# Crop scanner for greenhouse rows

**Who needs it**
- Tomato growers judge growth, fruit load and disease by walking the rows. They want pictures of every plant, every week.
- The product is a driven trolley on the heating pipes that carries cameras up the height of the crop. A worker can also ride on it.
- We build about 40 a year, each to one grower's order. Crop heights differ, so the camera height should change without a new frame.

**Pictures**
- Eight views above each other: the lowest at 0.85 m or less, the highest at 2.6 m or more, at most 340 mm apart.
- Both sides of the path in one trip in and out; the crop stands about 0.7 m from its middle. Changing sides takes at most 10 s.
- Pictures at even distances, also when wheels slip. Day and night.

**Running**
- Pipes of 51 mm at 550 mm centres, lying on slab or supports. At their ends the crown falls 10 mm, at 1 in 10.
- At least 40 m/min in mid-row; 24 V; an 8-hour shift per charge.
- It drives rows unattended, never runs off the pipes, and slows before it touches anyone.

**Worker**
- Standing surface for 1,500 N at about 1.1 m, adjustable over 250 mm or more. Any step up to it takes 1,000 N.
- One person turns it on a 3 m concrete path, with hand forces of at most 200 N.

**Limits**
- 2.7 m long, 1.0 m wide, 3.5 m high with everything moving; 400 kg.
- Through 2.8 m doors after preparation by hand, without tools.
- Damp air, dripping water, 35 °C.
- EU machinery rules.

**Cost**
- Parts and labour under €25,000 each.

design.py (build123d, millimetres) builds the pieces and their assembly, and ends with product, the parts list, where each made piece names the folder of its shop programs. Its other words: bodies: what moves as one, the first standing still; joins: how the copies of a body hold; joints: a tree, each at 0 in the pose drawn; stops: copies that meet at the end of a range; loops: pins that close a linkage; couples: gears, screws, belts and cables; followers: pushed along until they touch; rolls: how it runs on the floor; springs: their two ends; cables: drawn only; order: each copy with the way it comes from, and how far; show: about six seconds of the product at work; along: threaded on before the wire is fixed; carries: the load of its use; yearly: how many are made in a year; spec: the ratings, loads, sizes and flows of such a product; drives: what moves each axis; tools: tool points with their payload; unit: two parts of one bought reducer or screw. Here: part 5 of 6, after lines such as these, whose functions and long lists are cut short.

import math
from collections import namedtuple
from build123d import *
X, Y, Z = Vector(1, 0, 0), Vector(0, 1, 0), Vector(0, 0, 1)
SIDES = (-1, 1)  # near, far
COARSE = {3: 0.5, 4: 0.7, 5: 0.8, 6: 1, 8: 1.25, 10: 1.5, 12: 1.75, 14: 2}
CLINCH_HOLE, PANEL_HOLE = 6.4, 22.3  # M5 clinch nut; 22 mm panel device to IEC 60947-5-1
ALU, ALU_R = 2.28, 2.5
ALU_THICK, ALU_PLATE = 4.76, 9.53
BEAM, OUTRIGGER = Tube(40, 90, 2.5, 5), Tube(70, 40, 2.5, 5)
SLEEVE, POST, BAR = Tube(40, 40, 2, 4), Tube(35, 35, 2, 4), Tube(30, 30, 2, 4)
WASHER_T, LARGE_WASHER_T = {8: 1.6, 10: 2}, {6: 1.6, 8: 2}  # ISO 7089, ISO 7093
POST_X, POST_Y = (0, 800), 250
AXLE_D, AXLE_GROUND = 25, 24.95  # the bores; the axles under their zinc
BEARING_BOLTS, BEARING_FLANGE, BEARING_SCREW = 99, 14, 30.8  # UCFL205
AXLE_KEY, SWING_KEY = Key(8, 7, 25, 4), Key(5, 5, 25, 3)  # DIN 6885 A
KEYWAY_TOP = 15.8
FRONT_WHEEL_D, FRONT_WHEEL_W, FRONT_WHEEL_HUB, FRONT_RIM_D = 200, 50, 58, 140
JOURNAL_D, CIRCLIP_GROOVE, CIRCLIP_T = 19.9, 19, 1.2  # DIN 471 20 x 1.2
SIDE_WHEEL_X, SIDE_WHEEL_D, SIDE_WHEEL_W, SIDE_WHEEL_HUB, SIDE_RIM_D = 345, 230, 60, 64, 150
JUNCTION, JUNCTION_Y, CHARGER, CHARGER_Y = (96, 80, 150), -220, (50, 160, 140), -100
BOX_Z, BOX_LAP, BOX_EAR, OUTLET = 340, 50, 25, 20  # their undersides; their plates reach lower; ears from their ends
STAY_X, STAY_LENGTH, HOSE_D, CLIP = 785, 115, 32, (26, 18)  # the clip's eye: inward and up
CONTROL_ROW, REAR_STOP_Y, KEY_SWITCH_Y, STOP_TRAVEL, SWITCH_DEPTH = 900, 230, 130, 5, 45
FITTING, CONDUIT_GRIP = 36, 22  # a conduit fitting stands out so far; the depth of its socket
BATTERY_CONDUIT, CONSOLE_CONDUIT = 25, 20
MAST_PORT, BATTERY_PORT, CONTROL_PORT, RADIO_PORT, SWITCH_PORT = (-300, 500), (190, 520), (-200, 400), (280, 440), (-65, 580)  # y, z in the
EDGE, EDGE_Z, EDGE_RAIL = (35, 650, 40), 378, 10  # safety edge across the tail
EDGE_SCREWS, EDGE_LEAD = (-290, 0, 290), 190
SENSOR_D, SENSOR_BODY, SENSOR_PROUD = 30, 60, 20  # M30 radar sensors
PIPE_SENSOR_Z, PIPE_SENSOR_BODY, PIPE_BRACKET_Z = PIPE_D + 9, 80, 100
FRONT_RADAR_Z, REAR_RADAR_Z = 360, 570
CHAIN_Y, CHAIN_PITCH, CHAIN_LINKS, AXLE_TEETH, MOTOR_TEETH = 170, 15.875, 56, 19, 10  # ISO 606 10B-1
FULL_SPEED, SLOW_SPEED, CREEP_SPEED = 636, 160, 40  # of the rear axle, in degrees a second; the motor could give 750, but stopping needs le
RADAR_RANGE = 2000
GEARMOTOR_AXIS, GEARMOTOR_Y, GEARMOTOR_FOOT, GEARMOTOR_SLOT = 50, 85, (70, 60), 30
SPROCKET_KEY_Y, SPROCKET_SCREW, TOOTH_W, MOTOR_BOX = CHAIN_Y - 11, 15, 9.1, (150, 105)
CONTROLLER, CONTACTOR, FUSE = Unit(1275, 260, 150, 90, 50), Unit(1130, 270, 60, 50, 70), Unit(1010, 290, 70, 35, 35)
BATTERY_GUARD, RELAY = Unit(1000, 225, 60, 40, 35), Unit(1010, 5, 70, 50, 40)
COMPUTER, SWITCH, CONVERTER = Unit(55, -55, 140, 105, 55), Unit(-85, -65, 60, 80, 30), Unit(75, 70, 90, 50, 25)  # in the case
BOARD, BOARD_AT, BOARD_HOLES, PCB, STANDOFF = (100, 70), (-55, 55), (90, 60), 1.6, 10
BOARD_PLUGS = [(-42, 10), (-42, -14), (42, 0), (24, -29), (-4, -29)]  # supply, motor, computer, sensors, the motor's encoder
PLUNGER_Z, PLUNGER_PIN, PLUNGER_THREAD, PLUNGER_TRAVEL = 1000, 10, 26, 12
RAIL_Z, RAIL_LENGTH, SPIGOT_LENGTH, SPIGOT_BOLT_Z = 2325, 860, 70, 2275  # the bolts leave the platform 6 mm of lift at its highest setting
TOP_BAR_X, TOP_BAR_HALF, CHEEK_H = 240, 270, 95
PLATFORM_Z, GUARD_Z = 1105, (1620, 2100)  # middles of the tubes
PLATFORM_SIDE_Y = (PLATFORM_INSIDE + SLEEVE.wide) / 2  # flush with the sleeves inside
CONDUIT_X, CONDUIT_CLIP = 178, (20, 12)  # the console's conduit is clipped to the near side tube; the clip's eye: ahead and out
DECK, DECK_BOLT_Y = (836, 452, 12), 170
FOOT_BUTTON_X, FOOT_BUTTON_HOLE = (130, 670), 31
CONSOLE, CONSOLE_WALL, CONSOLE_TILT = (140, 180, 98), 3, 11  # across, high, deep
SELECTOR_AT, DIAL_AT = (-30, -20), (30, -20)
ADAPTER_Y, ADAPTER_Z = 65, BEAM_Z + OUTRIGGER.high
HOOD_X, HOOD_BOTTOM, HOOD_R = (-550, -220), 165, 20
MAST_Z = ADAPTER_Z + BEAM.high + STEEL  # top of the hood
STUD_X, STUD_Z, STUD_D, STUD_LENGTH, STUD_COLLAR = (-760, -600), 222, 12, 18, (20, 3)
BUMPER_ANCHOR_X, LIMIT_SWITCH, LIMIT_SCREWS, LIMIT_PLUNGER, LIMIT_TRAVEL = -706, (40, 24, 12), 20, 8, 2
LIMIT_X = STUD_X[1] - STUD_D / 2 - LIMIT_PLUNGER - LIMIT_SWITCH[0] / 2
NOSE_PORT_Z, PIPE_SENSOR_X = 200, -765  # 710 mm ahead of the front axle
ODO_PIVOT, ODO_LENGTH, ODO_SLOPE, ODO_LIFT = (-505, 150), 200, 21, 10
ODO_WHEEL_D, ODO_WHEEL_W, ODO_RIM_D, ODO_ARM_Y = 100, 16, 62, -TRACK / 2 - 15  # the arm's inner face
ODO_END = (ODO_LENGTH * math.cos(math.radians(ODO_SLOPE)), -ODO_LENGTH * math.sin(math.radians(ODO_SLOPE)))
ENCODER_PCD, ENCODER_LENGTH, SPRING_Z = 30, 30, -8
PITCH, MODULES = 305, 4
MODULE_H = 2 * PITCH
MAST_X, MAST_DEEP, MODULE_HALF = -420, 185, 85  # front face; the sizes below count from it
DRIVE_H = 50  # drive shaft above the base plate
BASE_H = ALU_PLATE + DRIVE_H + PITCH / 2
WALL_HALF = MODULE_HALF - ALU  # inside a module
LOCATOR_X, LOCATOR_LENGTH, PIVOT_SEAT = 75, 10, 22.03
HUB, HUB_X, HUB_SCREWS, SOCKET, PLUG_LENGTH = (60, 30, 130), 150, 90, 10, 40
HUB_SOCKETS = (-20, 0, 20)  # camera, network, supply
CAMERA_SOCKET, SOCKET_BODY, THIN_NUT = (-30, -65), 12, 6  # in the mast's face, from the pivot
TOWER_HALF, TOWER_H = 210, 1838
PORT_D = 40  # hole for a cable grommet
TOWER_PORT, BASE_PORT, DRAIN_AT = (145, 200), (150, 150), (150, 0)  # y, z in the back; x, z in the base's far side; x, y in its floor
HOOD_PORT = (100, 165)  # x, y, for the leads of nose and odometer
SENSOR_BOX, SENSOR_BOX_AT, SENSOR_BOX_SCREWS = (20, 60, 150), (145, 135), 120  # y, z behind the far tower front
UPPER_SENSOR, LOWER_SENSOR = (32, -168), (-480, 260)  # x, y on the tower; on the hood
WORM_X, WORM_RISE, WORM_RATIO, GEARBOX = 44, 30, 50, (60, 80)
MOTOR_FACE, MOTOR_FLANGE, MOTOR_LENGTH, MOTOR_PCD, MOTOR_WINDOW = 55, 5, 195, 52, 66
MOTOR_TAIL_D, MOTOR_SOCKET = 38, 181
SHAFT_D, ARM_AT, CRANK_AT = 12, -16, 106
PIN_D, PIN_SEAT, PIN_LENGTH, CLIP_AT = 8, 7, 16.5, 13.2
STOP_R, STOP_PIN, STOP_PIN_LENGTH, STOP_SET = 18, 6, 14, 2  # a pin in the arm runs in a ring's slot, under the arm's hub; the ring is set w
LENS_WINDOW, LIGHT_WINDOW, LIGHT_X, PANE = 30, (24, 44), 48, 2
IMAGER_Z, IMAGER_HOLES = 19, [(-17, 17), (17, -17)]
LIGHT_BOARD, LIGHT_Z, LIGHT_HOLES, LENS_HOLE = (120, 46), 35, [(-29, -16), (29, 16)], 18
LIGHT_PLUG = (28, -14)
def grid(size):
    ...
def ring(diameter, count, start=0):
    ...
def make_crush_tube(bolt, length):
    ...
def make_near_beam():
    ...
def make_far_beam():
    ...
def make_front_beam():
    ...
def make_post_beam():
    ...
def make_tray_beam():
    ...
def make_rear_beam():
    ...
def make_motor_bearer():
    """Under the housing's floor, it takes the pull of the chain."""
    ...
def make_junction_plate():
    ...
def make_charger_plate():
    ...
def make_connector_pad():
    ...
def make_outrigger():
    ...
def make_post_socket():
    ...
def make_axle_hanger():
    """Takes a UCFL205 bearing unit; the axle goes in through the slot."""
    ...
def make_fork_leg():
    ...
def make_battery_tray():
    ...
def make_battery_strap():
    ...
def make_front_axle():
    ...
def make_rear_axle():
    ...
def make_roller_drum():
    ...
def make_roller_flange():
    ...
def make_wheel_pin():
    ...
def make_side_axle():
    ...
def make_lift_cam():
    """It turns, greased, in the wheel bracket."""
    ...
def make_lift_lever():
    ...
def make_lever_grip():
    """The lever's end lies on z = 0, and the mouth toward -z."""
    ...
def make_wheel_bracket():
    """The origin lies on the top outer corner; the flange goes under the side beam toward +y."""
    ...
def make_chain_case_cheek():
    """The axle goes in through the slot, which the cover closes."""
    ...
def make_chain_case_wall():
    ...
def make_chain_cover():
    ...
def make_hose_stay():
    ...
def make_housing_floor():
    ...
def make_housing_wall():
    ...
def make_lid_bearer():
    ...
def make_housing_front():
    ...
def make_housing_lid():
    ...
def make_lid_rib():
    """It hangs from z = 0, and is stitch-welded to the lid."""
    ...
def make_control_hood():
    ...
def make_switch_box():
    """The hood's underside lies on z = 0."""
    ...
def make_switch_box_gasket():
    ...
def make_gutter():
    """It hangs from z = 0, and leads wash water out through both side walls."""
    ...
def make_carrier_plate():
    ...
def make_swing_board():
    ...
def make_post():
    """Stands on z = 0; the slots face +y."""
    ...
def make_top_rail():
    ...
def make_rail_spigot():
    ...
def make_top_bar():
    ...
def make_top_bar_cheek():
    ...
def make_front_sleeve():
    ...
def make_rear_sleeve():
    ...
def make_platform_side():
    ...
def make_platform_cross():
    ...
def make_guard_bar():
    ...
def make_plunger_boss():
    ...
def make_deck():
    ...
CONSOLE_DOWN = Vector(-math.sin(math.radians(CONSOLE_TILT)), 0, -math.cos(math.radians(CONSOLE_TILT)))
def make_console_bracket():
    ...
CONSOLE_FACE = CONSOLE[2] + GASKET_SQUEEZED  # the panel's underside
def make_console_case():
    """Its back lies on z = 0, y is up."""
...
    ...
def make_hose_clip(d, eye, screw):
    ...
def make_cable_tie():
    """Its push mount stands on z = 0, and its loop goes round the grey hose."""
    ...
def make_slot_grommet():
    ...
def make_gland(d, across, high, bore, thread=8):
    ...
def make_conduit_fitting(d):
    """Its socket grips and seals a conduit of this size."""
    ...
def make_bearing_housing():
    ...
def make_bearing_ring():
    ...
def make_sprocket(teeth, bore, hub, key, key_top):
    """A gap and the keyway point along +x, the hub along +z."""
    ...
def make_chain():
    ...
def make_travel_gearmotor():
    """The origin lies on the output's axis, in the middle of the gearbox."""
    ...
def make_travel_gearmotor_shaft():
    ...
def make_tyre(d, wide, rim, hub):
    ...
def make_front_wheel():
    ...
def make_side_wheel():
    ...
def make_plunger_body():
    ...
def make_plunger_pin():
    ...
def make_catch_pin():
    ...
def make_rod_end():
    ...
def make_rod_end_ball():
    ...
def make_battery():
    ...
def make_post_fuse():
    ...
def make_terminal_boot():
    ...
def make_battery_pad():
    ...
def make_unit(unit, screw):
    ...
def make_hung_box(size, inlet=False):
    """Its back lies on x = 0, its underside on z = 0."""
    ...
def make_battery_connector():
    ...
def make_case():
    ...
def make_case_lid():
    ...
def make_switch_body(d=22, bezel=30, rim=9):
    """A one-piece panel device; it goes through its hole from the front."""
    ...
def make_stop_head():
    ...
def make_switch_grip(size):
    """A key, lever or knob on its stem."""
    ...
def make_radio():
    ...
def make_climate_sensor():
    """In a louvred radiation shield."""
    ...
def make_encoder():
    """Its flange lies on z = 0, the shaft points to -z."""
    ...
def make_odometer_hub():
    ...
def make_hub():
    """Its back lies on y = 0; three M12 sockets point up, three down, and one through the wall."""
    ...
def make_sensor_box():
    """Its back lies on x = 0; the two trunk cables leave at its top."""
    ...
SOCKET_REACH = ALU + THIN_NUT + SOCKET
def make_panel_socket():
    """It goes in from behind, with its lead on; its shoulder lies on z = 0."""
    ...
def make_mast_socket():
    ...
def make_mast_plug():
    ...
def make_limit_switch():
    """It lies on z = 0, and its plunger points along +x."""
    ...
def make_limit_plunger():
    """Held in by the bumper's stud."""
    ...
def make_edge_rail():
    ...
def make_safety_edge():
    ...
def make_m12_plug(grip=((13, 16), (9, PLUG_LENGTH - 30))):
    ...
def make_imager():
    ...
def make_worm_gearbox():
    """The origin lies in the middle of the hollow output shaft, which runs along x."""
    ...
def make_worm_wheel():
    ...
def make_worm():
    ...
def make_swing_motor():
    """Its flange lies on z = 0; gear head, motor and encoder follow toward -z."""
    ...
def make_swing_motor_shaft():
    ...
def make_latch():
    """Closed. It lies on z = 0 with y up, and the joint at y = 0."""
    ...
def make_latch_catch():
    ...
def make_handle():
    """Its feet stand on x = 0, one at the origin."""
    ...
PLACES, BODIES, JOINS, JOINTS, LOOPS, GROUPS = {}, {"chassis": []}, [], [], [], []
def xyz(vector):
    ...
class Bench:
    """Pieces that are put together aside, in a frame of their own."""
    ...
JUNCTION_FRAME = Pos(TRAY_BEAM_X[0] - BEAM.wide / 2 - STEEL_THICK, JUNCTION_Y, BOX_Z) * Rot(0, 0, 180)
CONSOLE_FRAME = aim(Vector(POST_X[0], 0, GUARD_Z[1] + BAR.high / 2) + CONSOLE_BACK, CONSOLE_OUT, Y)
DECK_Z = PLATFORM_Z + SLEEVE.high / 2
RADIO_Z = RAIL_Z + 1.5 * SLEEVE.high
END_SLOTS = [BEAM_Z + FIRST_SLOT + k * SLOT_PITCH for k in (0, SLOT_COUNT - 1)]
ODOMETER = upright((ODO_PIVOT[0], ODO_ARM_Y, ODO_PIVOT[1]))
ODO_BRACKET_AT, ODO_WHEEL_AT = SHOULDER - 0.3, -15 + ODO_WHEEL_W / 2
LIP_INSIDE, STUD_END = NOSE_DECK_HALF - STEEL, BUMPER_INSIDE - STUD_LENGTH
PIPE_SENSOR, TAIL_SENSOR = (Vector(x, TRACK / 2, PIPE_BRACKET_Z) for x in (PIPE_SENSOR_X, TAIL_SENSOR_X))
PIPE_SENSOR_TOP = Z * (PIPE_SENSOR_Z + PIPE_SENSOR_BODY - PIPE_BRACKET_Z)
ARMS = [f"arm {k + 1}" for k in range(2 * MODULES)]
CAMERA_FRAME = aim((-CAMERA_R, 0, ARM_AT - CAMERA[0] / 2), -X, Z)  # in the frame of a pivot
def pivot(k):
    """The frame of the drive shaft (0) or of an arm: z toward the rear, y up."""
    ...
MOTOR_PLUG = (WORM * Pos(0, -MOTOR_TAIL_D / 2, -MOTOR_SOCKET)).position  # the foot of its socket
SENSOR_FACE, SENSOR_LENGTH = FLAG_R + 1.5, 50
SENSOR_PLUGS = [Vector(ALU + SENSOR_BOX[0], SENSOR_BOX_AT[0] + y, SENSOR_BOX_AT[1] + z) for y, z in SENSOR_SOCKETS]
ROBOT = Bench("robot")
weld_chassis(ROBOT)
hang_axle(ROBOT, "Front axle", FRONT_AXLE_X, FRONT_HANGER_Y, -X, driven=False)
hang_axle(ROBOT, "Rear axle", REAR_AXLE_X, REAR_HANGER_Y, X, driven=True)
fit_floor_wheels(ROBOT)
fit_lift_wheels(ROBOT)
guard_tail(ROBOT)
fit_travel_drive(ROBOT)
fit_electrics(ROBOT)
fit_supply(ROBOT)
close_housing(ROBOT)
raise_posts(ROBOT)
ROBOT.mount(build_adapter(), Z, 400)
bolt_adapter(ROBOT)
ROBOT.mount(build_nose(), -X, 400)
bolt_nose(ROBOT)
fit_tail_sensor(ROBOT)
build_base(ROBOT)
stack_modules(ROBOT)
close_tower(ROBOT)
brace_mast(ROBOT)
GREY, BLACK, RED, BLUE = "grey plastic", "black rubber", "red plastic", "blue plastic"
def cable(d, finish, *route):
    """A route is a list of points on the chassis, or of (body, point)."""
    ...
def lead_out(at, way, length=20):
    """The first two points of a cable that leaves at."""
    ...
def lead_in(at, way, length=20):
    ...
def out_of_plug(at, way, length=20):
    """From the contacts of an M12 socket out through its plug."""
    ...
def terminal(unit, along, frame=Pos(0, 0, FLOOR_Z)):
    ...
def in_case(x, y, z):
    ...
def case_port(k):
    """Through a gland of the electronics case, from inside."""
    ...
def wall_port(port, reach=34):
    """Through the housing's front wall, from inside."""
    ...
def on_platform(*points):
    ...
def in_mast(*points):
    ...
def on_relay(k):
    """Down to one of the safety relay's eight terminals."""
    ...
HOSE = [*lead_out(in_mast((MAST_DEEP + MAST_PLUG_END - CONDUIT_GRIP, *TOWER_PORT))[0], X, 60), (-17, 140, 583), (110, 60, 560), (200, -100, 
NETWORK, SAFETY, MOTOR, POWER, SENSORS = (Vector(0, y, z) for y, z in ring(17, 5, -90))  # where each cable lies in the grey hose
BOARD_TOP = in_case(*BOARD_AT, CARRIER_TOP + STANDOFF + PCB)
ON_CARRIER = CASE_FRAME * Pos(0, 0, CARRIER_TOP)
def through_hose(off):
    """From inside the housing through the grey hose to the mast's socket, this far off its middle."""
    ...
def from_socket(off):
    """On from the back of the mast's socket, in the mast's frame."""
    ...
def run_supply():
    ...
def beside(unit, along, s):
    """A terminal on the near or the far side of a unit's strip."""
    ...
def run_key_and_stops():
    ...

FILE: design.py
def run_controls():
    fork = (998, 150, 482)  # the converter's two cores part here
    cable(4, RED, *lead_out(terminal(FUSE, 4), Z, 30), (1000, 258, 440), *lead_in(terminal(BATTERY_GUARD, -16), Z, 25))
    cable(8, BLACK, *lead_out(terminal(CONVERTER, -25, ON_CARRIER), Z), in_case(0, 66, 98), *case_port(5), (995, -85, 455), (980, 60, 500), fork)
    cable(4, RED, fork, (1012, 200, 458), *lead_in(terminal(BATTERY_GUARD, 16), Z, 30))
    cable(4, BLACK, fork, (1020, 190, 482), (1110, 205, 470), (1200, 218, 425), *lead_in(beside(CONTROLLER, -55, -1), -Y, 8))
    cable(3, RED, *lead_out(terminal(CONVERTER, -32, ON_CARRIER), Z), in_case(-30, 78, 88), *lead_in(BOARD_TOP + Vector(*BOARD_PLUGS[0], 0) + Y * 5, Z, 30))  # the swing board's logic
    fork = in_case(-125, 94, 84)  # the swing rail parts from the CAN pair here
    cable(8, BLACK, fork, *case_port(6), (1008, -45, 470), (1050, 10, 560), (1240, 180, 570), *lead_in(terminal(CONTROLLER, 62), Z, 60))
    cable(6, BLACK, fork, in_case(-105, 76, 82), *lead_in(BOARD_TOP + Vector(*BOARD_PLUGS[0], 0) - Y * 2.5, Z, 30))
    cable(4, BLUE, fork, in_case(-70, 85, 110), in_case(45, 10, 120), *lead_in(terminal(COMPUTER, 10, ON_CARRIER), Z, 14))
    cable(6, BLACK, *lead_out(terminal(CONVERTER, 25, ON_CARRIER), Z), in_case(100, 10, 105), *lead_in(terminal(COMPUTER, 45, ON_CARRIER), Z, 8))
    cable(4, RED, *lead_out(terminal(CONVERTER, 15, ON_CARRIER), Z), in_case(68, 32, 80), in_case(-10, 8, 66), in_case(-62, -14, 54), *lead_in(terminal(SWITCH, 12, ON_CARRIER) + Vector(0, 9, -4), Y, 20))  # the switch's supply, two cores
    cable(6, BLUE, *lead_out(terminal(COMPUTER, -50, ON_CARRIER), Z, 8), in_case(-35, -60, 108), *lead_in(terminal(SWITCH, 16, ON_CARRIER), Z))
    cable(4, BLACK, *lead_out(terminal(COMPUTER, -25, ON_CARRIER), Z, 8), in_case(10, -5, 105), *lead_in(BOARD_TOP + Vector(*BOARD_PLUGS[2], 0), Z, 30))
    x, face = POST_X[1], POST_Y - POST.wide / 2  # the radio's lead runs up inside the far rear post, from its lowest slot to its highest
    low, high = END_SLOTS
    post = [(x + 14, face - 22, low - 70), (x, face - 7, low - 8), (x, face + 9, low + 6), *[(x + 11.8, POST_Y + 4, z) for z in (low + 32, low + 52, low + 90, high - 90, high - 50)], (x, face + 9, high - 6), (x, face - 7, high + 8)]
    along = [(x - 14, face - 16, high + 50), *[(at, face - 8, RAIL_Z - 12) for at in (x - 70, x - 110, TOP_BAR_X + 150, TOP_BAR_X + 110)]]
    cable(6, BLACK, *lead_out(terminal(SWITCH, -16, ON_CARRIER), Z, 10), in_case(-110, -14, 70), in_case(-124, 26, 82), *case_port(4), (985, -115, 420), (966, 100, 420), (975, 245, 440), *wall_port(RADIO_PORT), (850, 245, 480), *post, *along, (TOP_BAR_X + 62, 180, RADIO_Z - 20), *lead_in((TOP_BAR_X + 70, 45, RADIO_Z + 25), Y))
    back, fork = JUNCTION_FRAME.position + Z * 60, (972, -150, 405)  # the console stop's cores part here
    cable(10, BLACK, *lead_out(back, X), (500, -222, 385), (760, -212, 395), *wall_port(CONTROL_PORT)[::-1], fork)
    cable(8, BLACK, fork, (955, 100, 450), (1100, 225, 500), (1265, 228, 460), *lead_in(beside(CONTROLLER, 33, -1), -Y, 6))
    cable(4, BLACK, fork, (965, -70, 450), (978, -5, 470), *on_relay(1))
    near, far = ((JUNCTION_FRAME * Pos(0.75 * JUNCTION[0], s * JUNCTION[1] / 4, JUNCTION[2] + OUTLET)).position for s in (1, -1))
    console = Bench("", CONSOLE_FRAME)
    mouth, clip = console.point(0, CONDUIT_GRIP - FITTING - CONSOLE[1] / 2, CONSOLE[2] / 2), -PLATFORM_SIDE_Y - SLEEVE.wide / 2 - CONDUIT_CLIP[1]
    # Below its clip the console's conduit hangs inward in a bight. It is 810 mm long from clip to box; the platform's highest setting takes 740
    bight = [*on_platform((172, -262, 985), (140, -170, 925)), (112, -80, 865), (103, -52, 790), (117, -82, 718), (155, -165, 665), (190, -225, 615)]
    cable(CONSOLE_CONDUIT, BLACK, *on_platform(*lead_out(mouth, CONSOLE_DOWN, 60), (45, 135, 1735), (62, 135, 1630), (110, -120, 1520), (170, -272, 1260), *[(CONDUIT_X, clip, PLATFORM_Z + z) for z in (50, 0, -50)]), *bight, *lead_in(near, Z, 50))
    for k, end in enumerate(((0, CONSOLE[1] / 2 - SWITCH_DEPTH, CONSOLE[2] / 2), *[(*at, CONSOLE_FACE + ALU - SWITCH_DEPTH) for at in (SELECTOR_AT, DIAL_AT)])):
        route = [(0, 10, CONSOLE[2] / 2 - 5), (0, 35, CONSOLE[2] / 2)] if k == 0 else [(end[0] / 2, -48, 32), (end[0], end[1] - 8, 30), (end[0], end[1], end[2] - 8)]
        cable(4, BLACK, *on_platform(*[console.point(at) for at in (*[(end[0] / 7, y - CONSOLE[1] / 2, CONSOLE[2] / 2) for y in (-FITTING - 4, 8, 22)], *route, end)]))
    buttons = [Vector(x, 0, DECK_Z + DECK[2] - SWITCH_DEPTH) for x in FOOT_BUTTON_X]
    cable(16, BLACK, *lead_out(far, Z, 20), (185, -120, 610), (215, 10, 630), (310, 50, 790), *on_platform((335, 0, 940), (260, 0, 1020), (160, 0, 1020), *lead_in(buttons[0], -Z, 15)))
    cable(6, BLACK, *on_platform(*lead_out(buttons[0] + Y * 9, -Z, 8), (190, 20, 1062), (610, 20, 1062), *lead_in(buttons[1], -Z, 8)))


def into_base(a, b):
    """From the tower's far half through the base's grommet, in the mast's frame."""
    return [(BASE_PORT[0] - 14 + a, TOWER_PORT[0] - 22, TOWER_PORT[1] - 34 + b), *[(BASE_PORT[0] + a, MODULE_HALF + y, BASE_PORT[1] + b) for y in (8, -12)]]


def across_base(a, b):
    return [*into_base(a, b), *[(BASE_PORT[0] + a, y - MODULE_HALF, BASE_PORT[1] + b) for y in (12, -8)]]


def run_hose():
    cable(HOSE_D, GREY, *HOSE)
    cable(6, BLUE, *lead_out(terminal(SWITCH, 0, ON_CARRIER), Z, 10), in_case(-110, -92, 84), *case_port(0), (990, -295, 475), *through_hose(NETWORK))
    fork = in_case(-100, -30, 88)  # the swing motor's cable parts here: two cores to the bridge, four to the encoder's plug
    cable(6, BLACK, fork, in_case(-120, -62, 85), *case_port(1), (990, -266, 470), (966, -290, 500), *through_hose(MOTOR))
    cable(4, BLACK, fork, in_case(-97, 15, 80), *lead_in(BOARD_TOP + Vector(*BOARD_PLUGS[1], 0), Z, 20))
    cable(4, BLUE, fork, in_case(-72, 6, 80), *lead_in(BOARD_TOP + Vector(*BOARD_PLUGS[4], 0), Z, 20))
    cable(8, BLACK, *lead_out(BOARD_TOP + Vector(*BOARD_PLUGS[3], 0), Z, 30), in_case(-60, 4, 98), in_case(-110, -26, 98), *case_port(2), (998, -240, 480), (972, -296, 496), *through_hose(SENSORS))
    cable(6, RED, *lead_out(terminal(CONVERTER, 5, ON_CARRIER), Z), in_case(40, 35, 112), in_case(-100, 4, 108), *case_port(3), (1000, -200, 490), (970, -288, 512), *through_hose(POWER))
    cable(6, BLACK, *on_relay(2)[::-1], (1000, -40, 500), (985, -220, 520), (966, -282, 500), *through_hose(SAFETY))


def run_sensors():
    for d, off, y in ((8, SENSORS, -12), (6, SAFETY, 12)):
        top = Vector(ALU + SENSOR_BOX[0] / 2, SENSOR_BOX_AT[0] + y, SENSOR_BOX_AT[1] + SENSOR_BOX[2] / 2)
        cable(d, BLACK, *in_mast(*from_socket(off), top + Vector(90, 0, 25), top + Vector(35, 0, 62), *lead_in(top, Z, 30)))
    plugs = [out_of_plug(at + X * SOCKET, X, 12) for at in SENSOR_PLUGS]
    ends = [Vector(CRANK_AT + ALU_PLATE / 2, s * (SENSOR_FACE + SENSOR_LENGTH), ALU_PLATE + DRIVE_H) for s in SIDES]
    cable(4, BLACK, *in_mast(*plugs[6], *across_base(-6, -7), (140, -130, 110), *lead_in(ends[0], -Y, 14)))
    cable(4, BLACK, *in_mast(*plugs[7], (125, 155, 140), (120, 138, 75), *lead_in(ends[1], Y, 14)))
    under = ADAPTER_Z - MAST_Z - 20
    down = [in_mast(*plug, *[(HOOD_PORT[0] + x, HOOD_PORT[1] + y, z) for z in (plug[0].Z - 35, 10, -20)]) for plug, (x, y) in zip(plugs, ring(20, 6, 210))]
    cable(5, BLACK, *down[5], *in_mast((50, 205, -75)), *lead_in((*LOWER_SENSOR, MAST_Z - 14), -Z))
    arm = Bench("", ODOMETER)
    loop = [arm.point(at) for at in ((20, -4, 22), *[(ODO_END[0] * (1 - back / ODO_LENGTH), ODO_END[1] * (1 - back / ODO_LENGTH), 28) for back in (80, 36, 19)])]
    cable(5, BLACK, *down[2], *in_mast((112, 140, -90), (115, 70, under), (110, -70, under), (-20, -240, under - 5), (-95, -324, -150), (-100, -322, -215)), *[("odometer arm", at) for at in loop])
    cable(5, BLACK, *down[4], *in_mast((85, 145, -90), (50, 70, under), (10, 10, -100), (-35, 0, -48)), *lead_in((HOOD_X[0] + SENSOR_BODY - SENSOR_PROUD, 0, FRONT_RADAR_Z), X))

    def into_nose(y, z):
        return [*in_mast((75 - y, 140, -100 + z), (20 - y, 75, -138 + z)), *[(HOOD_X[0] + x, y + v, NOSE_PORT_Z + z) for x, v in ((65, 12), (20, 0), (-16, 0))]]

    for s, lead in zip(SIDES, down):
        switch = Vector(LIMIT_X - LIMIT_SWITCH[0] / 2, s * (LIP_INSIDE - LIMIT_SWITCH[2] / 2), STUD_Z - 6)
        cable(5, BLACK, *lead, *into_nose(6 * s, 3), (-588, s * 70, 200), (-595, s * 215, 198), (-680, s * 285, 194), (-690, s * 316, 204), *lead_in(switch, -X, 16))
    cable(5, BLACK, *down[3], *into_nose(0, -6), (-640, 50, 194), (-730, 205, 196), (-760, 255, 190), *lead_in(PIPE_SENSOR + PIPE_SENSOR_TOP, Z))


def run_mast():
    motor = out_of_plug(MOTOR_PLUG + Z * SOCKET, Z, 12)
    cable(6, BLACK, *in_mast(*from_socket(MOTOR), *across_base(6, -7), (110, -150, 165), (70, -205, 184), *motor[::-1]))
    hub_y, reach = HUB[1] / 2 - WALL_HALF, HUB[2] / 2 + SOCKET
    front, *chained = (HUB_X + x for x in HUB_SOCKETS)
    for m in range(MODULES):
        foot = BASE_H + m * MODULE_H
        for x, a, finish, off in zip(chained, (-5, 5), (BLUE, RED), (NETWORK, POWER)):
            below = [*out_of_plug((x, hub_y, foot - PITCH + reach), Z), (HUB_X + a, -34 + a, foot - 70)] if m else [*from_socket(off), *into_base(a, 5), (HUB_X + a, 10, 160), (HUB_X + a, -28 + a, foot - 22)]
            cable(6, finish, *in_mast(*below, (HUB_X + a, -34 + a, foot + 20), *out_of_plug((x, hub_y, foot + PITCH - reach), -Z)[::-1]))
        for s, k in zip(SIDES, (2 * m + 1, 2 * m + 2)):
            at, camera = Bench("", pivot(k)).point, Bench("", pivot(k) * CAMERA_FRAME).point
            u, v = CAMERA_SOCKET
            outside = [camera(0, 0, IMAGER_Z - 3), camera(0, 0, -26), at(-60, 0, -92), at(0, 0, -75)]
            cable(5, BLACK, *[(ARMS[k - 1], spot) for spot in outside], at(u / 3, v / 2, -84), at(u + 3, v + 8, -80), *out_of_plug(at(u, v, ALU - SOCKET_REACH), -X, 14)[::-1])
            plug = Vector(MAST_X + front, hub_y, MAST_Z + foot + PITCH + s * reach)
            inside = [at(-62, v + 5, 60), at(-70, v + 30, front - 12)] if s < 0 else [at(-50, v + 9, 50), at(-66, v + 32, 85), at(-68, v + 55, 112)]
            cable(5, BLACK, *lead_out(at(u, v, ALU + SOCKET_BODY), X, 10), *inside, *out_of_plug(plug, Z * s, 14)[::-1])
            strobe = [(15, -8, IMAGER_Z + PCB + 4), (15, -8, IMAGER_Z + PCB + 6), (22, -2, IMAGER_Z + 9), (*LIGHT_PLUG, LIGHT_Z - 3), (*LIGHT_PLUG, LIGHT_Z)]
            for pin, finish in ((-2, RED), (0, BLACK), (2, BLUE)):  # 24 V, ground, strobe
                cable(1.2, finish, *[(ARMS[k - 1], camera(Vector(spot) + X * pin)) for spot in strobe])
    socket = (HUB_X, -MODULE_HALF - 4, BASE_H + (MODULES - 2) * MODULE_H + PITCH)
    cable(5, BLACK, *in_mast(*lead_out((*UPPER_SENSOR, TOWER_H - 14), -Z), (90, -160, socket[2] + 10), *lead_in(socket, -Y)))


run_supply()
run_key_and_stops()
run_controls()
run_hose()
run_sensors()
run_mast()


def copies(name, piece):
    return [place * piece for place in PLACES[name]]


if __name__ == "__main__":
    assembly = Compound(children=[
        *copies("Front beam", make_front_beam()),  # Front beam
        *copies("Near beam", make_near_beam()),  # Near beam
        *copies("Far beam", make_far_beam()),  # Far beam
        *copies("Tray beam", make_tray_beam()),  # Tray beam
        *copies("Post beam", make_post_beam()),  # Post beam
        *copies("Rear beam", make_rear_beam()),  # Rear beam
        *copies("Crush tube M10 x 40", make_crush_tube(10, BEAM.wide)),  # Crush tube M10 x 40
        *copies("Crush tube M10 x 90", make_crush_tube(10, BEAM.high)),  # Crush tube M10 x 90
        *copies("Crush tube M8 x 90", make_crush_tube(8, BEAM.high)),  # Crush tube M8 x 90
        *copies("Post socket", make_post_socket()),  # Post socket
        *copies("Outrigger", make_outrigger()),  # Outrigger
        *copies("Axle hanger", make_axle_hanger()),  # Axle hanger
        *copies("Fork leg", make_fork_leg()),  # Fork leg
        *copies("Battery tray", make_battery_tray()),  # Battery tray
        *copies("Junction plate", make_junction_plate()),  # Junction plate
        *copies("Charger plate", make_charger_plate()),  # Charger plate
        *copies("Connector pad", make_connector_pad()),  # Connector pad
        *copies("Sensor pad", make_connector_pad()),  # Sensor pad
        *copies("Motor bearer", make_motor_bearer()),  # Motor bearer
        *copies("Housing floor", make_housing_floor()),  # Housing floor
        *copies("Chain case cheek", make_chain_case_cheek()),  # Chain case cheek
        *copies("Chain case wall", make_chain_case_wall()),  # Chain case wall
        *copies("Housing wall", make_housing_wall()),  # Housing wall
        *copies("Housing front", make_housing_front()),  # Housing front
        *copies("Lid bearer", make_lid_bearer()),  # Lid bearer
        *copies("Beam plug", make_tube_plug(BEAM)),  # Beam plug
        *copies("Outrigger plug", make_tube_plug(OUTRIGGER)),  # Outrigger plug
        *copies("Front axle", make_front_axle()),  # Front axle
        *copies("Roller drum", make_roller_drum()),  # Roller drum
        *copies("Roller flange", make_roller_flange()),  # Roller flange
        *copies("Large washer M8", make_round(0, [(24, LARGE_WASHER_T[8])], 8.4)),  # Large washer M8
        *copies("Bearing housing", make_bearing_housing()),  # Bearing housing
        *copies("Bearing ring", make_bearing_ring()),  # Bearing ring
        *copies("Rear axle", make_rear_axle()),  # Rear axle
        *copies("Axle key", make_key(AXLE_KEY)),  # Axle key
        *copies("Axle sprocket", make_sprocket(AXLE_TEETH, AXLE_D, 55, AXLE_KEY.wide, KEYWAY_TOP)),  # Axle sprocket
        *copies("Front wheel", make_front_wheel()),  # Front wheel
        *copies("Front tyre", make_tyre(FRONT_WHEEL_D, FRONT_WHEEL_W, FRONT_RIM_D, FRONT_WHEEL_HUB)),  # Front tyre
        *copies("Wheel pin", make_wheel_pin()),  # Wheel pin
        *copies("Circlip 20", make_circlip(CIRCLIP_GROOVE, CIRCLIP_T)),  # Circlip 20
        *copies("Wheel bracket", make_wheel_bracket()),  # Wheel bracket
        *copies("Side axle", make_side_axle()),  # Side axle
        *copies("Lift cam", make_lift_cam()),  # Lift cam

        *copies("Lift lever", make_lift_lever()),  # Lift lever
        *copies("Lever grip", make_lever_grip()),  # Lever grip
        *copies("Side wheel", make_side_wheel()),  # Side wheel
        *copies("Side tyre", make_tyre(SIDE_WHEEL_D, SIDE_WHEEL_W, SIDE_RIM_D, SIDE_WHEEL_HUB)),  # Side tyre
        *copies("Edge rail", make_edge_rail()),  # Edge rail
        *copies("Safety edge", make_safety_edge()),  # Safety edge
        *copies("Radar sensor", make_round(-SENSOR_BODY, [(SENSOR_D, SENSOR_BODY)], edge=1)),  # Radar sensor
        *copies("Sensor nut", make_nut(SENSOR_D, 36, 5)),  # Sensor nut
        *copies("Travel gearmotor", make_travel_gearmotor()),  # Travel gearmotor
        *copies("Travel gearmotor shaft", make_travel_gearmotor_shaft()),  # Travel gearmotor shaft
        *copies("Motor sprocket", make_sprocket(MOTOR_TEETH, 20, 34, 6, 12.8)),  # Motor sprocket
        *copies("Chain", make_chain()),  # Chain
        *copies("Chain cover", make_chain_cover()),  # Chain cover
        *copies("Traction controller", make_unit(CONTROLLER, 5)),  # Traction controller
        *copies("Contactor", make_unit(CONTACTOR, 5)),  # Contactor
        *copies("Main fuse", make_unit(FUSE, 5)),  # Main fuse
        *copies("Battery guard", make_unit(BATTERY_GUARD, 5)),  # Battery guard
        *copies("Safety relay", make_unit(RELAY, 5)),  # Safety relay
        *copies("Electronics case", make_case()),  # Electronics case
        *copies("Gland M20", make_gland(20, 25, 27, 13, 11)),  # Gland M20
        *copies("Gland nut M20", make_nut(20, 26, 6)),  # Gland nut M20
        *copies("Carrier plate", make_carrier_plate()),  # Carrier plate
        *copies("Computer", make_unit(COMPUTER, 4)),  # Computer
        *copies("Network switch", make_unit(SWITCH, 4)),  # Network switch
        *copies("Converter", make_unit(CONVERTER, 4)),  # Converter
        *copies("Standoff", make_standoff()),  # Standoff
        *copies("Swing board", make_swing_board()),  # Swing board
        *copies("Case lid", make_case_lid()),  # Case lid
        *copies("Conduit fitting", make_conduit_fitting(HOSE_D)),  # Conduit fitting
        *copies("Conduit nut", make_nut(32, 41, 7)),  # Conduit nut
        *copies("Conduit fitting M25", make_conduit_fitting(BATTERY_CONDUIT)),  # Conduit fitting M25
        *copies("Gland nut M25", make_nut(25, 32, 6)),  # Gland nut M25
        *copies("Conduit fitting M20", make_conduit_fitting(CONSOLE_CONDUIT)),  # Conduit fitting M20
        *copies("Junction box", make_hung_box(JUNCTION)),  # Junction box
        *copies("Charger", make_hung_box(CHARGER, inlet=True)),  # Charger
        *copies("Battery", make_battery()),  # Battery
        *copies("Post fuse", make_post_fuse()),  # Post fuse
        *copies("Terminal boot", make_terminal_boot()),  # Terminal boot
        *copies("Battery strap", make_battery_strap()),  # Battery strap
        *copies("Battery pad", make_battery_pad()),  # Battery pad
        *copies("Battery connector", make_battery_connector()),  # Battery connector
        *copies("Hose stay", make_hose_stay()),  # Hose stay
        *copies("Hose clip", make_hose_clip(HOSE_D, CLIP, 8)),  # Hose clip
        *copies("Cable tie", make_cable_tie()),  # Cable tie
        *copies("Control hood", make_control_hood()),  # Control hood
        *copies("Gutter", make_gutter()),  # Gutter
        *copies("Stop button", make_switch_body()),  # Stop button
        *copies("Stop button head", make_stop_head()),  # Stop button head
        *copies("Ring nut", make_nut(22, 27, 6)),  # Ring nut
        *copies("Key switch", make_switch_body()),  # Key switch
        *copies("Switch key", make_switch_grip((3, 22, 24))),  # Switch key
        *copies("Switch box", make_switch_box()),  # Switch box
        *copies("Switch box gasket", make_switch_box_gasket()),  # Switch box gasket
        *copies("Housing lid", make_housing_lid()),  # Housing lid
        *copies("Lid rib", make_lid_rib()),  # Lid rib
        *copies("Post", make_post()),  # Post
        *copies("Crush tube M10 x 35", make_crush_tube(10, POST.wide)),  # Crush tube M10 x 35
        *copies("Platform cross", make_platform_cross()),  # Platform cross
        *copies("Front sleeve", make_front_sleeve()),  # Front sleeve
        *copies("Platform side", make_platform_side()),  # Platform side
        *copies("Rear sleeve", make_rear_sleeve()),  # Rear sleeve
        *copies("Deck crush tube", make_crush_tube(6, SLEEVE.high)),  # Deck crush tube
        *copies("Guard bar", make_guard_bar()),  # Guard bar
        *copies("Console bracket", make_console_bracket()),  # Console bracket
        *copies("Plunger boss", make_plunger_boss()),  # Plunger boss
        *copies("Guide bush", make_guide_bush()),  # Guide bush
        *copies("Conduit clip", make_hose_clip(CONSOLE_CONDUIT, CONDUIT_CLIP, 4.2)),  # Conduit clip
        *copies("Deck", make_deck()),  # Deck
        *copies("Large washer M6", make_round(0, [(18, LARGE_WASHER_T[6])], 6.4)),  # Large washer M6
        *copies("Foot button", make_switch_body(30, 56, 4)),  # Foot button
        *copies("Foot button cap", make_round(-4, [(16, 9), (44, 3)])),  # Foot button cap
        *copies("Foot button nut", make_nut(30, 38, 6)),  # Foot button nut
        *copies("Console case", make_console_case()),  # Console case
        *copies("Console gasket", make_console_gasket()),  # Console gasket
        *copies("Console panel", make_console_panel()),  # Console panel
        *copies("Selector", make_switch_body()),  # Selector
        *copies("Selector lever", make_switch_grip((8, 26, 14))),  # Selector lever
        *copies("Speed dial", make_switch_body()),  # Speed dial
        *copies("Speed knob", make_switch_grip((24, 24, 14))),  # Speed knob
        *copies("Slot grommet", make_slot_grommet()),  # Slot grommet
        *copies("Plunger body", make_plunger_body()),  # Plunger body
        *copies("Plunger pin", make_plunger_pin()),  # Plunger pin
        *copies("Catch body", make_plunger_body()),  # Catch body
        *copies("Catch pin", make_catch_pin()),  # Catch pin
        *copies("Top rail", make_top_rail()),  # Top rail
        *copies("Crush tube M8 x 40", make_crush_tube(8, SLEEVE.high)),  # Crush tube M8 x 40
        *copies("Rail spigot", make_rail_spigot()),  # Rail spigot
        *copies("Crush tube M6 x 30", make_crush_tube(6, BAR.high)),  # Crush tube M6 x 30
        *copies("Rail plug", make_tube_plug(SLEEVE)),  # Rail plug
        *copies("Top bar", make_top_bar()),  # Top bar
        *copies("Crush tube M6 x 40", make_crush_tube(6, SLEEVE.high)),  # Crush tube M6 x 40
        *copies("Top bar cheek", make_top_bar_cheek()),  # Top bar cheek
        *copies("Radio", make_radio()),  # Radio
        *copies("Adapter flange", make_adapter_flange()),  # Adapter flange
        *copies("Adapter arm", make_adapter_arm()),  # Adapter arm
        *copies("Hood front", make_hood_front()),  # Hood front
        *copies("Base hood", make_base_hood()),  # Base hood
        *copies("Hood rear", make_hood_rear()),  # Hood rear
        *copies("Tower foot", make_tower_foot()),  # Tower foot
        *copies("Odometer bracket", make_odometer_bracket()),  # Odometer bracket
        *copies("Nose bearer", make_nose_bearer()),  # Nose bearer
        *copies("Bar plug", make_tube_plug(BAR)),  # Bar plug
        *copies("Port grommet", make_round(-ALU - 2, [(PORT_D + 6, 2), (PORT_D, ALU), (PORT_D + 6, 2)], PORT_D - 8)),  # Port grommet
        *copies("Climate sensor", make_climate_sensor()),  # Climate sensor
        *copies("Long spring anchor", make_spring_anchor(3 - SPRING_Z + ODO_BRACKET_AT)),  # Long spring anchor
        *copies("Odometer arm", make_odometer_arm()),  # Odometer arm
        *copies("Short spring anchor", make_spring_anchor(3 - SPRING_Z)),  # Short spring anchor
        *copies("Encoder", make_encoder()),  # Encoder
        *copies("Encoder shaft", make_round(-42, [(8, 53.9)], edge=0.5)),  # Encoder shaft
        *copies("Odometer wheel", make_odometer_hub()),  # Odometer wheel
        *copies("Odometer tyre", make_tyre(ODO_WHEEL_D, ODO_WHEEL_W, ODO_RIM_D, ODO_WHEEL_W)),  # Odometer tyre
        *copies("Shoulder screw", make_shoulder_screw()),  # Shoulder screw
        *copies("Flange nut", make_flange_nut()),  # Flange nut
        *copies("Odometer spring", make_odometer_spring()),  # Odometer spring
        *copies("Nose deck", make_nose_deck()),  # Nose deck
        *copies("Sensor bracket", make_sensor_bracket()),  # Sensor bracket
        *copies("Tail bracket", make_tail_bracket()),  # Tail bracket
        *copies("Pipe sensor", make_round(-PIPE_SENSOR_BODY, [(SENSOR_D, PIPE_SENSOR_BODY)], edge=1)),  # Pipe sensor
        *copies("Limit switch", make_limit_switch()),  # Limit switch
        *copies("Limit switch plunger", make_limit_plunger()),  # Limit switch plunger
        *copies("Bumper stud", make_bumper_stud()),  # Bumper stud
        *copies("Nose band", make_nose_band()),  # Nose band
        *copies("Bumper spring", make_bumper_spring()),  # Bumper spring
        *copies("Base plate", make_base_plate()),  # Base plate
        *copies("Worm gearbox", make_worm_gearbox()),  # Worm gearbox
        *copies("Worm wheel", make_worm_wheel()),  # Worm wheel
        *copies("Worm", make_worm()),  # Worm
        *copies("Drive shaft", make_drive_shaft()),  # Drive shaft
        *copies("Swing key", make_key(SWING_KEY)),  # Swing key
        *copies("Drive crank", make_drive_crank()),  # Drive crank
        *copies("Spring pin", make_spring_pin()),  # Spring pin
        *copies("Spring pin 4x10", make_spring_pin(LOCATOR_LENGTH)),  # Spring pin 4x10
        *copies("Crank pin", make_crank_pin()),  # Crank pin
        *copies("Circlip 14", make_circlip(13.4, 1)),  # Circlip 14
        *copies("Link spacer", make_link_spacer()),  # Link spacer
        *copies("Base body", make_base_body()),  # Base body
        *copies("Head plate", make_head_plate()),  # Head plate
        *copies("End sensor", make_round(0, [(12, SENSOR_LENGTH)], edge=0.5)),  # End sensor
        *copies("Swing motor", make_swing_motor()),  # Swing motor
        *copies("Swing motor shaft", make_swing_motor_shaft()),  # Swing motor shaft
        *copies("Module body", make_module_body()),  # Module body
        *copies("Hole plug", make_round(-ALU - 2, [(7, 2), (CLINCH_HOLE, ALU), (9, 1.5)])),  # Hole plug
        *copies("Window cover", make_window_cover()),  # Window cover
        *copies("Foot plate", make_foot_plate()),  # Foot plate
        *copies("Pivot housing", make_pivot_housing()),  # Pivot housing
        *copies("Shaft bush", make_bush(SHAFT_D, 20, 9)),  # Shaft bush
        *copies("Stop ring", make_stop_ring()),  # Stop ring
        *copies("Pivot bridge", make_pivot_bridge()),  # Pivot bridge
        *copies("Panel socket", make_panel_socket()),  # Panel socket
        *copies("Gland M12", make_gland(12, 15, 20, 6)),  # Gland M12
        *copies("Gland nut M12", make_nut(12, 17, 4)),  # Gland nut M12
        *copies("Arm shaft", make_arm_shaft()),  # Arm shaft
        *copies("Crank", make_crank()),  # Crank
        *copies("Camera case", make_camera_case()),  # Camera case
        *copies("Imager", make_imager()),  # Imager
        *copies("Light board", make_light_board()),  # Light board
        *copies("Camera gasket", make_camera_gasket()),  # Camera gasket
        *copies("Camera cover", make_camera_cover()),  # Camera cover
        *copies("Lens window", make_round(0, [(LENS_WINDOW, PANE)])),  # Lens window
        *copies("Light window", make_light_window()),  # Light window
        *copies("Camera arm", make_camera_arm()),  # Camera arm
        *copies("Bowed link", make_bowed_link()),  # Bowed link
        *copies("Link bush", make_bush(PIN_D, 15, 5.5)),  # Link bush
        *copies("Straight link", make_straight_link()),  # Straight link
        *copies("Hub", make_hub()),  # Hub
        *copies("M12 plug", make_m12_plug()),  # M12 plug
        *copies("Power plug", make_m12_plug()),  # Power plug
        *copies("Sensor plug", make_m12_plug()),  # Sensor plug
        *copies("R-clip", make_r_clip()),  # R-clip
        *copies("M12 cap", make_m12_plug(grip=())),  # M12 cap
        *copies("Latch catch", make_latch_catch()),  # Latch catch
        *copies("Latch", make_latch()),  # Latch
        *copies("Module cover", make_module_cover()),  # Module cover
        *copies("Handle", make_handle()),  # Handle
        *copies("Service hatch", make_service_hatch()),  # Service hatch
        *copies("Thumb screw", make_round(-10, [(4, 10), (8, 5), (16, 3.5)], edge=0.4)),  # Thumb screw
        *copies("Top cap", make_top_cap()),  # Top cap
        *copies("Near tower front", make_near_tower_front()),  # Near tower front
        *copies("Far tower front", make_far_tower_front()),  # Far tower front
        *copies("Sensor box", make_sensor_box()),  # Sensor box
        *copies("Tower back", make_tower_back()),  # Tower back
        *copies("Mast socket", make_mast_socket()),  # Mast socket
        *copies("Mast socket nut", make_nut(40, 50, 7)),  # Mast socket nut
        *copies("Mast plug", make_mast_plug()),  # Mast plug
        *copies("Brace lug", make_brace_lug()),  # Brace lug
        *copies("Near tower side", make_near_tower_side()),  # Near tower side
        *copies("Motor pod", make_motor_pod()),  # Motor pod
        *copies("Far tower side", make_far_tower_side()),  # Far tower side
        *copies("Brace bar", make_brace_bar()),  # Brace bar
        *copies("Brace tube", make_brace_tube()),  # Brace tube
        *copies("Brace end", make_brace_end()),  # Brace end
        *copies("Rod end", make_rod_end()),  # Rod end
        *copies("Rod end ball", make_rod_end_ball()),  # Rod end ball
        *copies("Brace spacer", make_brace_spacer()),  # Brace spacer
        *copies("Button screw M4x6", make_screw("ISO7380", 4, 6)),  # Button screw M4x6
        *copies("Button screw M4x8", make_screw("ISO7380", 4, 8)),  # Button screw M4x8
        *copies("Button screw M4x10", make_screw("ISO7380", 4, 10)),  # Button screw M4x10
        *copies("Button screw M4x12", make_screw("ISO7380", 4, 12)),  # Button screw M4x12
        *copies("Button screw M5x8", make_screw("ISO7380", 5, 8)),  # Button screw M5x8
        *copies("Button screw M5x10", make_screw("ISO7380", 5, 10)),  # Button screw M5x10
        *copies("Button screw M5x16", make_screw("ISO7380", 5, 16)),  # Button screw M5x16
        *copies("Button screw M6x10", make_screw("ISO7380", 6, 10)),  # Button screw M6x10
        *copies("Button screw M6x45", make_screw("ISO7380", 6, 45)),  # Button screw M6x45
        *copies("Button screw M6x65", make_screw("ISO7380", 6, 65)),  # Button screw M6x65
        *copies("Button screw M8x12", make_screw("ISO7380", 8, 12)),  # Button screw M8x12
        *copies("Button screw M8x35", make_screw("ISO7380", 8, 35)),  # Button screw M8x35
        *copies("Cap screw M3x6", make_screw("ISO4762", 3, 6)),  # Cap screw M3x6
        *copies("Cap screw M3x14", make_screw("ISO4762", 3, 14)),  # Cap screw M3x14
        *copies("Cap screw M4x8", make_screw("ISO4762", 4, 8)),  # Cap screw M4x8
        *copies("Cap screw M4x12", make_screw("ISO4762", 4, 12)),  # Cap screw M4x12
        *copies("Cap screw M5x8", make_screw("ISO4762", 5, 8)),  # Cap screw M5x8
        *copies("Cap screw M5x10", make_screw("ISO4762", 5, 10)),  # Cap screw M5x10
        *copies("Cap screw M5x12", make_screw("ISO4762", 5, 12)),  # Cap screw M5x12
        *copies("Cap screw M5x30", make_screw("ISO4762", 5, 30)),  # Cap screw M5x30
        *copies("Cap screw M5x40", make_screw("ISO4762", 5, 40)),  # Cap screw M5x40
        *copies("Cap screw M6x14", make_screw("ISO4762", 6, 14)),  # Cap screw M6x14
        *copies("Cap screw M6x45", make_screw("ISO4762", 6, 45)),  # Cap screw M6x45
        *copies("Cap screw M6x50", make_screw("ISO4762", 6, 50)),  # Cap screw M6x50
        *copies("Cap screw M8x12", make_screw("ISO4762", 8, 12)),  # Cap screw M8x12
        *copies("Cap screw M8x20", make_screw("ISO4762", 8, 20)),  # Cap screw M8x20
        *copies("Cap screw M8x40", make_screw("ISO4762", 8, 40)),  # Cap screw M8x40
        *copies("Cap screw M8x120", make_screw("ISO4762", 8, 120)),  # Cap screw M8x120
        *copies("Clinch nut M5", make_round(-0.9, [(CLINCH_HOLE, 0.9), (8.7, 2)], 5)),  # Clinch nut M5
        *copies("Dowel 6x14", make_round(0, [(STOP_PIN, STOP_PIN_LENGTH)], edge=0.6)),  # Dowel 6x14
        *copies("Dowel 8x18", make_round(0, [(8, 18)], edge=0.8)),  # Dowel 8x18
        *copies("Hex bolt M8x20", make_screw("ISO4017", 8, 20)),  # Hex bolt M8x20
        *copies("Hex bolt M8x100", make_screw("ISO4017", 8, 100)),  # Hex bolt M8x100
        *copies("Hex bolt M8x110", make_screw("ISO4017", 8, 110)),  # Hex bolt M8x110
        *copies("Hex bolt M10x35", make_screw("ISO4017", 10, 35)),  # Hex bolt M10x35
        *copies("Hex bolt M10x70", make_screw("ISO4017", 10, 70)),  # Hex bolt M10x70
        *copies("Hex bolt M10x100", make_screw("ISO4017", 10, 100)),  # Hex bolt M10x100
        *copies("Hex bolt M10x110", make_screw("ISO4017", 10, 110)),  # Hex bolt M10x110
        *copies("Hex bolt M14x45", make_screw("ISO4017", 14, 45)),  # Hex bolt M14x45
        *copies("Lock nut M6", make_lock_nut(6)),  # Lock nut M6
        *copies("Lock nut M8", make_lock_nut(8)),  # Lock nut M8
        *copies("Lock nut M10", make_lock_nut(10)),  # Lock nut M10
        *copies("Lock nut M14", make_lock_nut(14)),  # Lock nut M14
        *copies("Set screw M4x5", make_screw("ISO4026", 4, 5)),  # Set screw M4x5
        *copies("Set screw M5x10", make_screw("ISO4026", 5, 10)),  # Set screw M5x10
        *copies("Set screw M6x5", make_screw("ISO4026", 6, 5)),  # Set screw M6x5
        *copies("Set screw M6x12", make_screw("ISO4026", 6, 12)),  # Set screw M6x12
        *copies("Set screw M8x12", make_screw("ISO4026", 8, 12)),  # Set screw M8x12
        *copies("Tapping screw 2.2x9.5", make_screw("TAPPING", 2.2, 9.5)),  # Tapping screw 2.2x9.5
        *copies("Tapping screw 2.9x9.5", make_screw("TAPPING", 2.9, 9.5)),  # Tapping screw 2.9x9.5
        *copies("Tapping screw 2.9x13", make_screw("TAPPING", 2.9, 13)),  # Tapping screw 2.9x13
        *copies("Tapping screw 4.2x16", make_screw("TAPPING", 4.2, 16)),  # Tapping screw 4.2x16
        *copies("Tapping screw 4.2x19", make_screw("TAPPING", 4.2, 19)),  # Tapping screw 4.2x19
        *copies("Thin nut M10", make_nut(10, 16, 5)),  # Thin nut M10
        *copies("Thin nut M12x1", make_nut(12, 18, THIN_NUT)),  # Thin nut M12x1
        *copies("Washer M8", make_round(0, [(16, WASHER_T[8])], 8.4)),  # Washer M8
        *copies("Washer M10", make_round(0, [(20, WASHER_T[10])], 10.5)),  # Washer M10
    ])


# ======================================================================== product

STEEL_S235, SHEET_ALU, BAR_ALU = "mild steel S235", "aluminium 5052-H32", "aluminium 6061-T6"
SHAFT_STEEL = "stainless steel 420"
BRIGHT = ("Button screw", "Cap screw")
COAL, GREEN, CREAM = "#1b1c20 paint", "#1f9a68 paint", "#d9d6c0 paint"


def made(material, finish, *names, **more):
    return {name: {"folder": name.lower().replace(" ", "_"), "material": material, "finish": finish, **more} for name in names}


def part(material, finish, grams, *threads, **more):
    return {"material": material, "finish": finish, "grams": grams, **({"threads": list(threads)} if threads else {}), **more}


def bought(title, parts):
    return {name: {"bought": title, **entry} for name, entry in parts.items()}


def thread(male, d, at, way, length, pitch=None):
    return {"male": male, "d": d, "pitch": pitch or COARSE[d], "from": xyz(at), "to": xyz(Vector(at) + way * length)}


def tapped(d, spots, way, length, pitch=None):
    return [thread(False, d, at, way, length, pitch) for at in spots]


def stem(d, length, pitch=1.5):
    """An outside thread from z = 0 down."""
    return thread(True, d, (0, 0, 0), -Z, length, pitch)


def ring_nut(d, high, grams):
    return part("PA6", "black plastic", grams, *tapped(d, [(0, 0, 0)], Z, high, 1.5))


PIECES = {
    **made(STEEL_S235, COAL, "Front beam", "Post beam", "Near beam", "Far beam", "Tray beam", "Rear beam", "Post socket", "Outrigger", "Axle hanger", "Fork leg", "Battery tray", "Battery strap"),
    **made(STEEL_S235, COAL, "Chain case cheek", "Chain case wall", "Chain cover", "Motor bearer", "Junction plate", "Charger plate", "Connector pad", "Tail bracket"),
    **made(STEEL_S235, COAL, "Sensor pad", folder="connector_pad"),
    **made(STEEL_S235, COAL, *[name for name in PLACES if name.startswith("Crush tube")]),
    **made(STEEL_S235, GREEN, "Deck crush tube", folder="crush_tube_m6_x_40"),
    **made(STEEL_S235, "#2b2b2f paint", "Housing floor", "Housing wall", "Housing front", "Lid bearer", "Nose deck", "Sensor bracket"),
    **made(STEEL_S235, COAL, "Top rail", "Rail spigot", "Top bar", "Top bar cheek", "Brace tube", "Brace end", "Brace bar"),
    **made(STEEL_S235, COAL, "Adapter flange", "Adapter arm", "Base hood", "Hood front", "Hood rear", "Tower foot", "Odometer bracket", "Nose bearer"),
    **made(STEEL_S235, GREEN, "Platform cross", "Platform side", "Front sleeve", "Rear sleeve", "Guard bar", "Console bracket", "Plunger boss"),
    **made(STEEL_S235, CREAM, "Post", "Crush tube M10 x 35"),
    **made(STEEL_S235, "#e8a020 paint", "Nose band"),
    **made(STEEL_S235, "zinc steel", "Wheel bracket", "Lift cam", "Lift lever", "Hose stay", "Brace spacer"),
    **made("steel C45", "zinc steel", "Roller drum", "Wheel pin", "Side axle", "Front axle", "Rear axle"),
    **made("acetal (POM)", "black plastic", "Roller flange", "Link spacer"),
    **made(SHEET_ALU, "#cfc9bd aluminium", "Housing lid", "Control hood"),
    **made(SHEET_ALU, "aluminium", "Console panel", "Gutter", "Lid rib"),
    **made(SHEET_ALU, COAL, "Module body", "Base body", "Module cover", "Window cover", "Service hatch", "Tower back", "Near tower front", "Far tower front", "Near tower side", "Far tower side"),
    **made(BAR_ALU, "aluminium", "Carrier plate", "Odometer arm", "Foot plate", "Head plate", "Base plate", "Pivot housing", "Pivot bridge", "Crank", "Drive crank"),
    **made("stainless steel 304", "stainless steel", "Straight link", "Bowed link", "Stop ring", "Bumper stud"),
    **made(BAR_ALU, "black anodised aluminium", "Camera arm", "Brace lug"),
    **made(SHAFT_STEEL, "stainless steel", "Arm shaft", "Drive shaft", "Crank pin"),
    **made("ASA", "#23253a plastic", "Camera case", "Camera cover"),
    **made("PA12", "#1b1c20 plastic", "Motor pod", "Top cap", "Switch box"),
    **made("PA12", "#d8dad6 plastic", "Console case"),
    **made("plywood", "#d9c4b0 plywood", "Deck"),
    **made("foam", "black rubber", "Camera gasket", "Console gasket", "Switch box gasket"),  # closed-cell EPDM
    **made("acrylic", "white plastic", "Light window"),  # satin, it passes 85% of the light
    **made("stainless spring steel 301", "stainless steel", "Odometer spring", "Bumper spring"),
    **made("FR4", "green", "Swing board"),
    **made("FR4", "white", "Light board"),
    **{name: {"bought": f"{STANDARDS[kind]} {size}", **({"finish": "stainless steel"} if kind in BRIGHT else {})} for name in PLACES for kind, _, size in [name.rpartition(" ")] if kind in STANDARDS},
    **bought("two-bolt flange ball bearing size 205, bore 25, sealed", {
        "Bearing housing": part("cast iron", "dark grey paint", 535),
        "Bearing ring": part("bearing steel 100Cr6", "bright steel", 86, *[thread(False, 6, way * 16.85 + Z * BEARING_SCREW, -way, 4.35) for way in (X, Y)])}),
    **bought(f"sprocket 10B-1, {AXLE_TEETH} teeth, bore 25, keyway 8", {"Axle sprocket": part("steel C45", "steel", 770, thread(False, 6, (27.5, 0, SPROCKET_SCREW), -X, 11.7))}),
    **bought("sprocket 10B-1, 10 teeth, bore 20, keyway 6", {"Motor sprocket": part("steel C45", "steel", 170, thread(False, 6, (17, 0, SPROCKET_SCREW), -X, 4.2))}),
    **bought(f"roller chain 10B-1, simplex, {CHAIN_LINKS} pitches", {"Chain": part("steel", "steel", 845)}),
    **bought("brushed gear motor 24 V 370 W, 15.1:1, 238 rpm, with 4 N m spring brake", {
        "Travel gearmotor": part("aluminium", "black paint", 9500, *tapped(8, [(x, y, -GEARMOTOR_AXIS) for x, y in grid(GEARMOTOR_FOOT)], Z, 18)),
        "Travel gearmotor shaft": part("steel", "steel", 280)}),
    **bought("solid wheel 200 x 50, bore 20, ball bearings, 205 kg", {"Front wheel": part("PA6", "#2a3a36 plastic", 440), "Front tyre": part("rubber", "#1f8a66 rubber", 800)}),
    **bought("solid wheel 230 x 60, bore 20, ball bearings, 250 kg", {"Side wheel": part("aluminium", "aluminium", 700), "Side tyre": part("rubber", "#3a3b3f rubber", 1500)}),
    **bought("push-on hand grip for flat bar 25 x 6, 120 long", {"Lever grip": part("rubber", "black rubber", 42)}),
    **bought("measuring wheel 100 mm, bore 8", {"Odometer wheel": part("aluminium", "aluminium", 105, thread(False, 4, (10, 0, ODO_WHEEL_W + 4), -X, 6)), "Odometer tyre": part("TPU", "#e0b030 plastic", 85)}),
    **bought("rotary encoder 38 mm, 1000 pulses, 24 V, IP65", {"Encoder": part("aluminium", "black paint", 110, *tapped(3, [(x, y, 0) for x, y in ring(ENCODER_PCD, 3)], Z, 7)), "Encoder shaft": part("stainless steel", "steel", 21)}),
    **bought("gearbox size 030, self-locking worm reducer 50:1, hollow shaft 14", {
        "Worm gearbox": part("aluminium", "grey paint", 800, *tapped(4, [(x, -MOTOR_FACE, WORM_RISE + z) for x, z in ring(MOTOR_PCD, 4, 45)], Y, 8)),
        "Worm wheel": part("bronze", "bronze", 270), "Worm": part("steel", "steel", 130)}),
    **bought("planetary gear motor 42 mm, 24 V 31 W, 300 rpm, with encoder and M12 socket, IP65", {"Swing motor": part("steel", "dark grey paint", 950, thread(True, 12, (0, -MOTOR_TAIL_D / 2, -MOTOR_SOCKET), -Y, SOCKET, 1)), "Swing motor shaft": part("steel", "steel", 15)}),
    **bought("index plunger M16x1.5, pin 10, travel 12, with rest position", {"Plunger body": part("zinc steel", "zinc steel", 38, stem(16, PLUNGER_THREAD)), "Plunger pin": part("steel", "black plastic", 38)}),
    **bought("index plunger M16x1.5, pin 10, travel 12, spring return, with T-handle", {"Catch body": part("zinc steel", "zinc steel", 38, stem(16, PLUNGER_THREAD)), "Catch pin": part("steel", "black plastic", 60)}),
    **bought("guide bush for tube 45 x 45 x 2 on tube 35 x 35", {"Guide bush": part("PA6", "black plastic", 16)}),
    **bought("rod end M10, male, right-hand, bore 10, 14 kN", {"Rod end": part("zinc steel", "zinc steel", 37, thread(True, 10, (0, 0, -48), Z, 29)), "Rod end ball": part("bearing steel", "chrome", 17)}),
    **bought("deep-cycle AGM battery 12 V 110 Ah", {"Battery": part("PP", "#17171a plastic", 32000)}),
    **bought("battery charger 24 V 10 A, class II, IP65, with fused mains inlet and drive inhibit contact", {"Charger": part("aluminium", "black paint", 1800)}),
    **bought("battery connector 120 A with conduit backshell", {"Battery connector": part("PC", "grey plastic", 180)}),
    **bought("junction box IP66 with terminals and two conduit outlets", {"Junction box": part("PC", "#a9adb0 plastic", 450)}),
    **bought(f"traction controller 24 V 45 A, IP65, with key input, precharge, CAN, low-voltage cut-off, settable full speed, speed limit inputs at {SLOW_SPEED / FULL_SPEED:.0%} and {CREEP_SPEED / FULL_SPEED:.0%}, and brake, contactor and fused 5 A outputs", {"Traction controller": part("aluminium", "black paint", 700)}),
    **bought("main contactor 80 A, 24 V coil, sealed", {"Contactor": part("PA6", "black plastic", 350)}),
    **bought("covered fuse holder with 50 A traction fuse, 15 A electronics fuse and 5 A control fuse, IP65", {"Main fuse": part("PA6", "black plastic", 90)}),
    **bought("battery guard 24 V 20 A, keyed, with 60 s delay off and cut-off at 22 V, potted, IP65", {"Battery guard": part("PA6", "black plastic", 110)}),
    **bought("programmable safety relay 24 V 3 W, 12 inputs, 2 contacts 6 A, 4 signal outputs, IP65", {"Safety relay": part("PA6", "yellow plastic", 160)}),
    **bought("safety edge 35 x 40 x 650 on its rail, 8k2, 20 mm overtravel", {
        "Edge rail": part("aluminium", "black anodised aluminium", 330, *tapped(5, [(0, y, 0) for y in EDGE_SCREWS], X, EDGE_RAIL)), "Safety edge": part("rubber", "black rubber", 360)}),
    **bought("limit switch 24 V with plunger and M12 lead, IP67", {
        "Limit switch": part("zinc", "black paint", 45, *tapped(4, [(s * LIMIT_SCREWS / 2, 0, 0) for s in SIDES], Z, 9)), "Limit switch plunger": part("stainless steel", "stainless steel", 4)}),
    **bought(f"radar sensor M30 x 1.5, 24 V 1.5 W, switching at {RADAR_RANGE / 1000:g} m, IP67", {"Radar sensor": part("stainless steel", "black plastic", 130, stem(SENSOR_D, SENSOR_BODY))}),
    **bought("inductive sensor M30 x 1.5, 80 long, non-flush, 24 V, PNP, 40 mm on steel, IP67", {"Pipe sensor": part("brass", "nickel", 180, stem(SENSOR_D, PIPE_SENSOR_BODY))}),
    **bought("sensor lock nut M30 x 1.5", {"Sensor nut": part("brass", "nickel", 17, *tapped(SENSOR_D, [(0, 0, 0)], Z, 5, 1.5))}),
    **bought("fanless computer 24 V 25 W", {"Computer": part("aluminium", "black anodised aluminium", 1100)}),
    **bought("Ethernet switch, 5 ports with power, 24 V", {"Network switch": part("steel", "dark grey paint", 220)}),
    **bought("isolated converter 24 V to 24 V, 150 W", {"Converter": part("aluminium", "aluminium", 250)}),
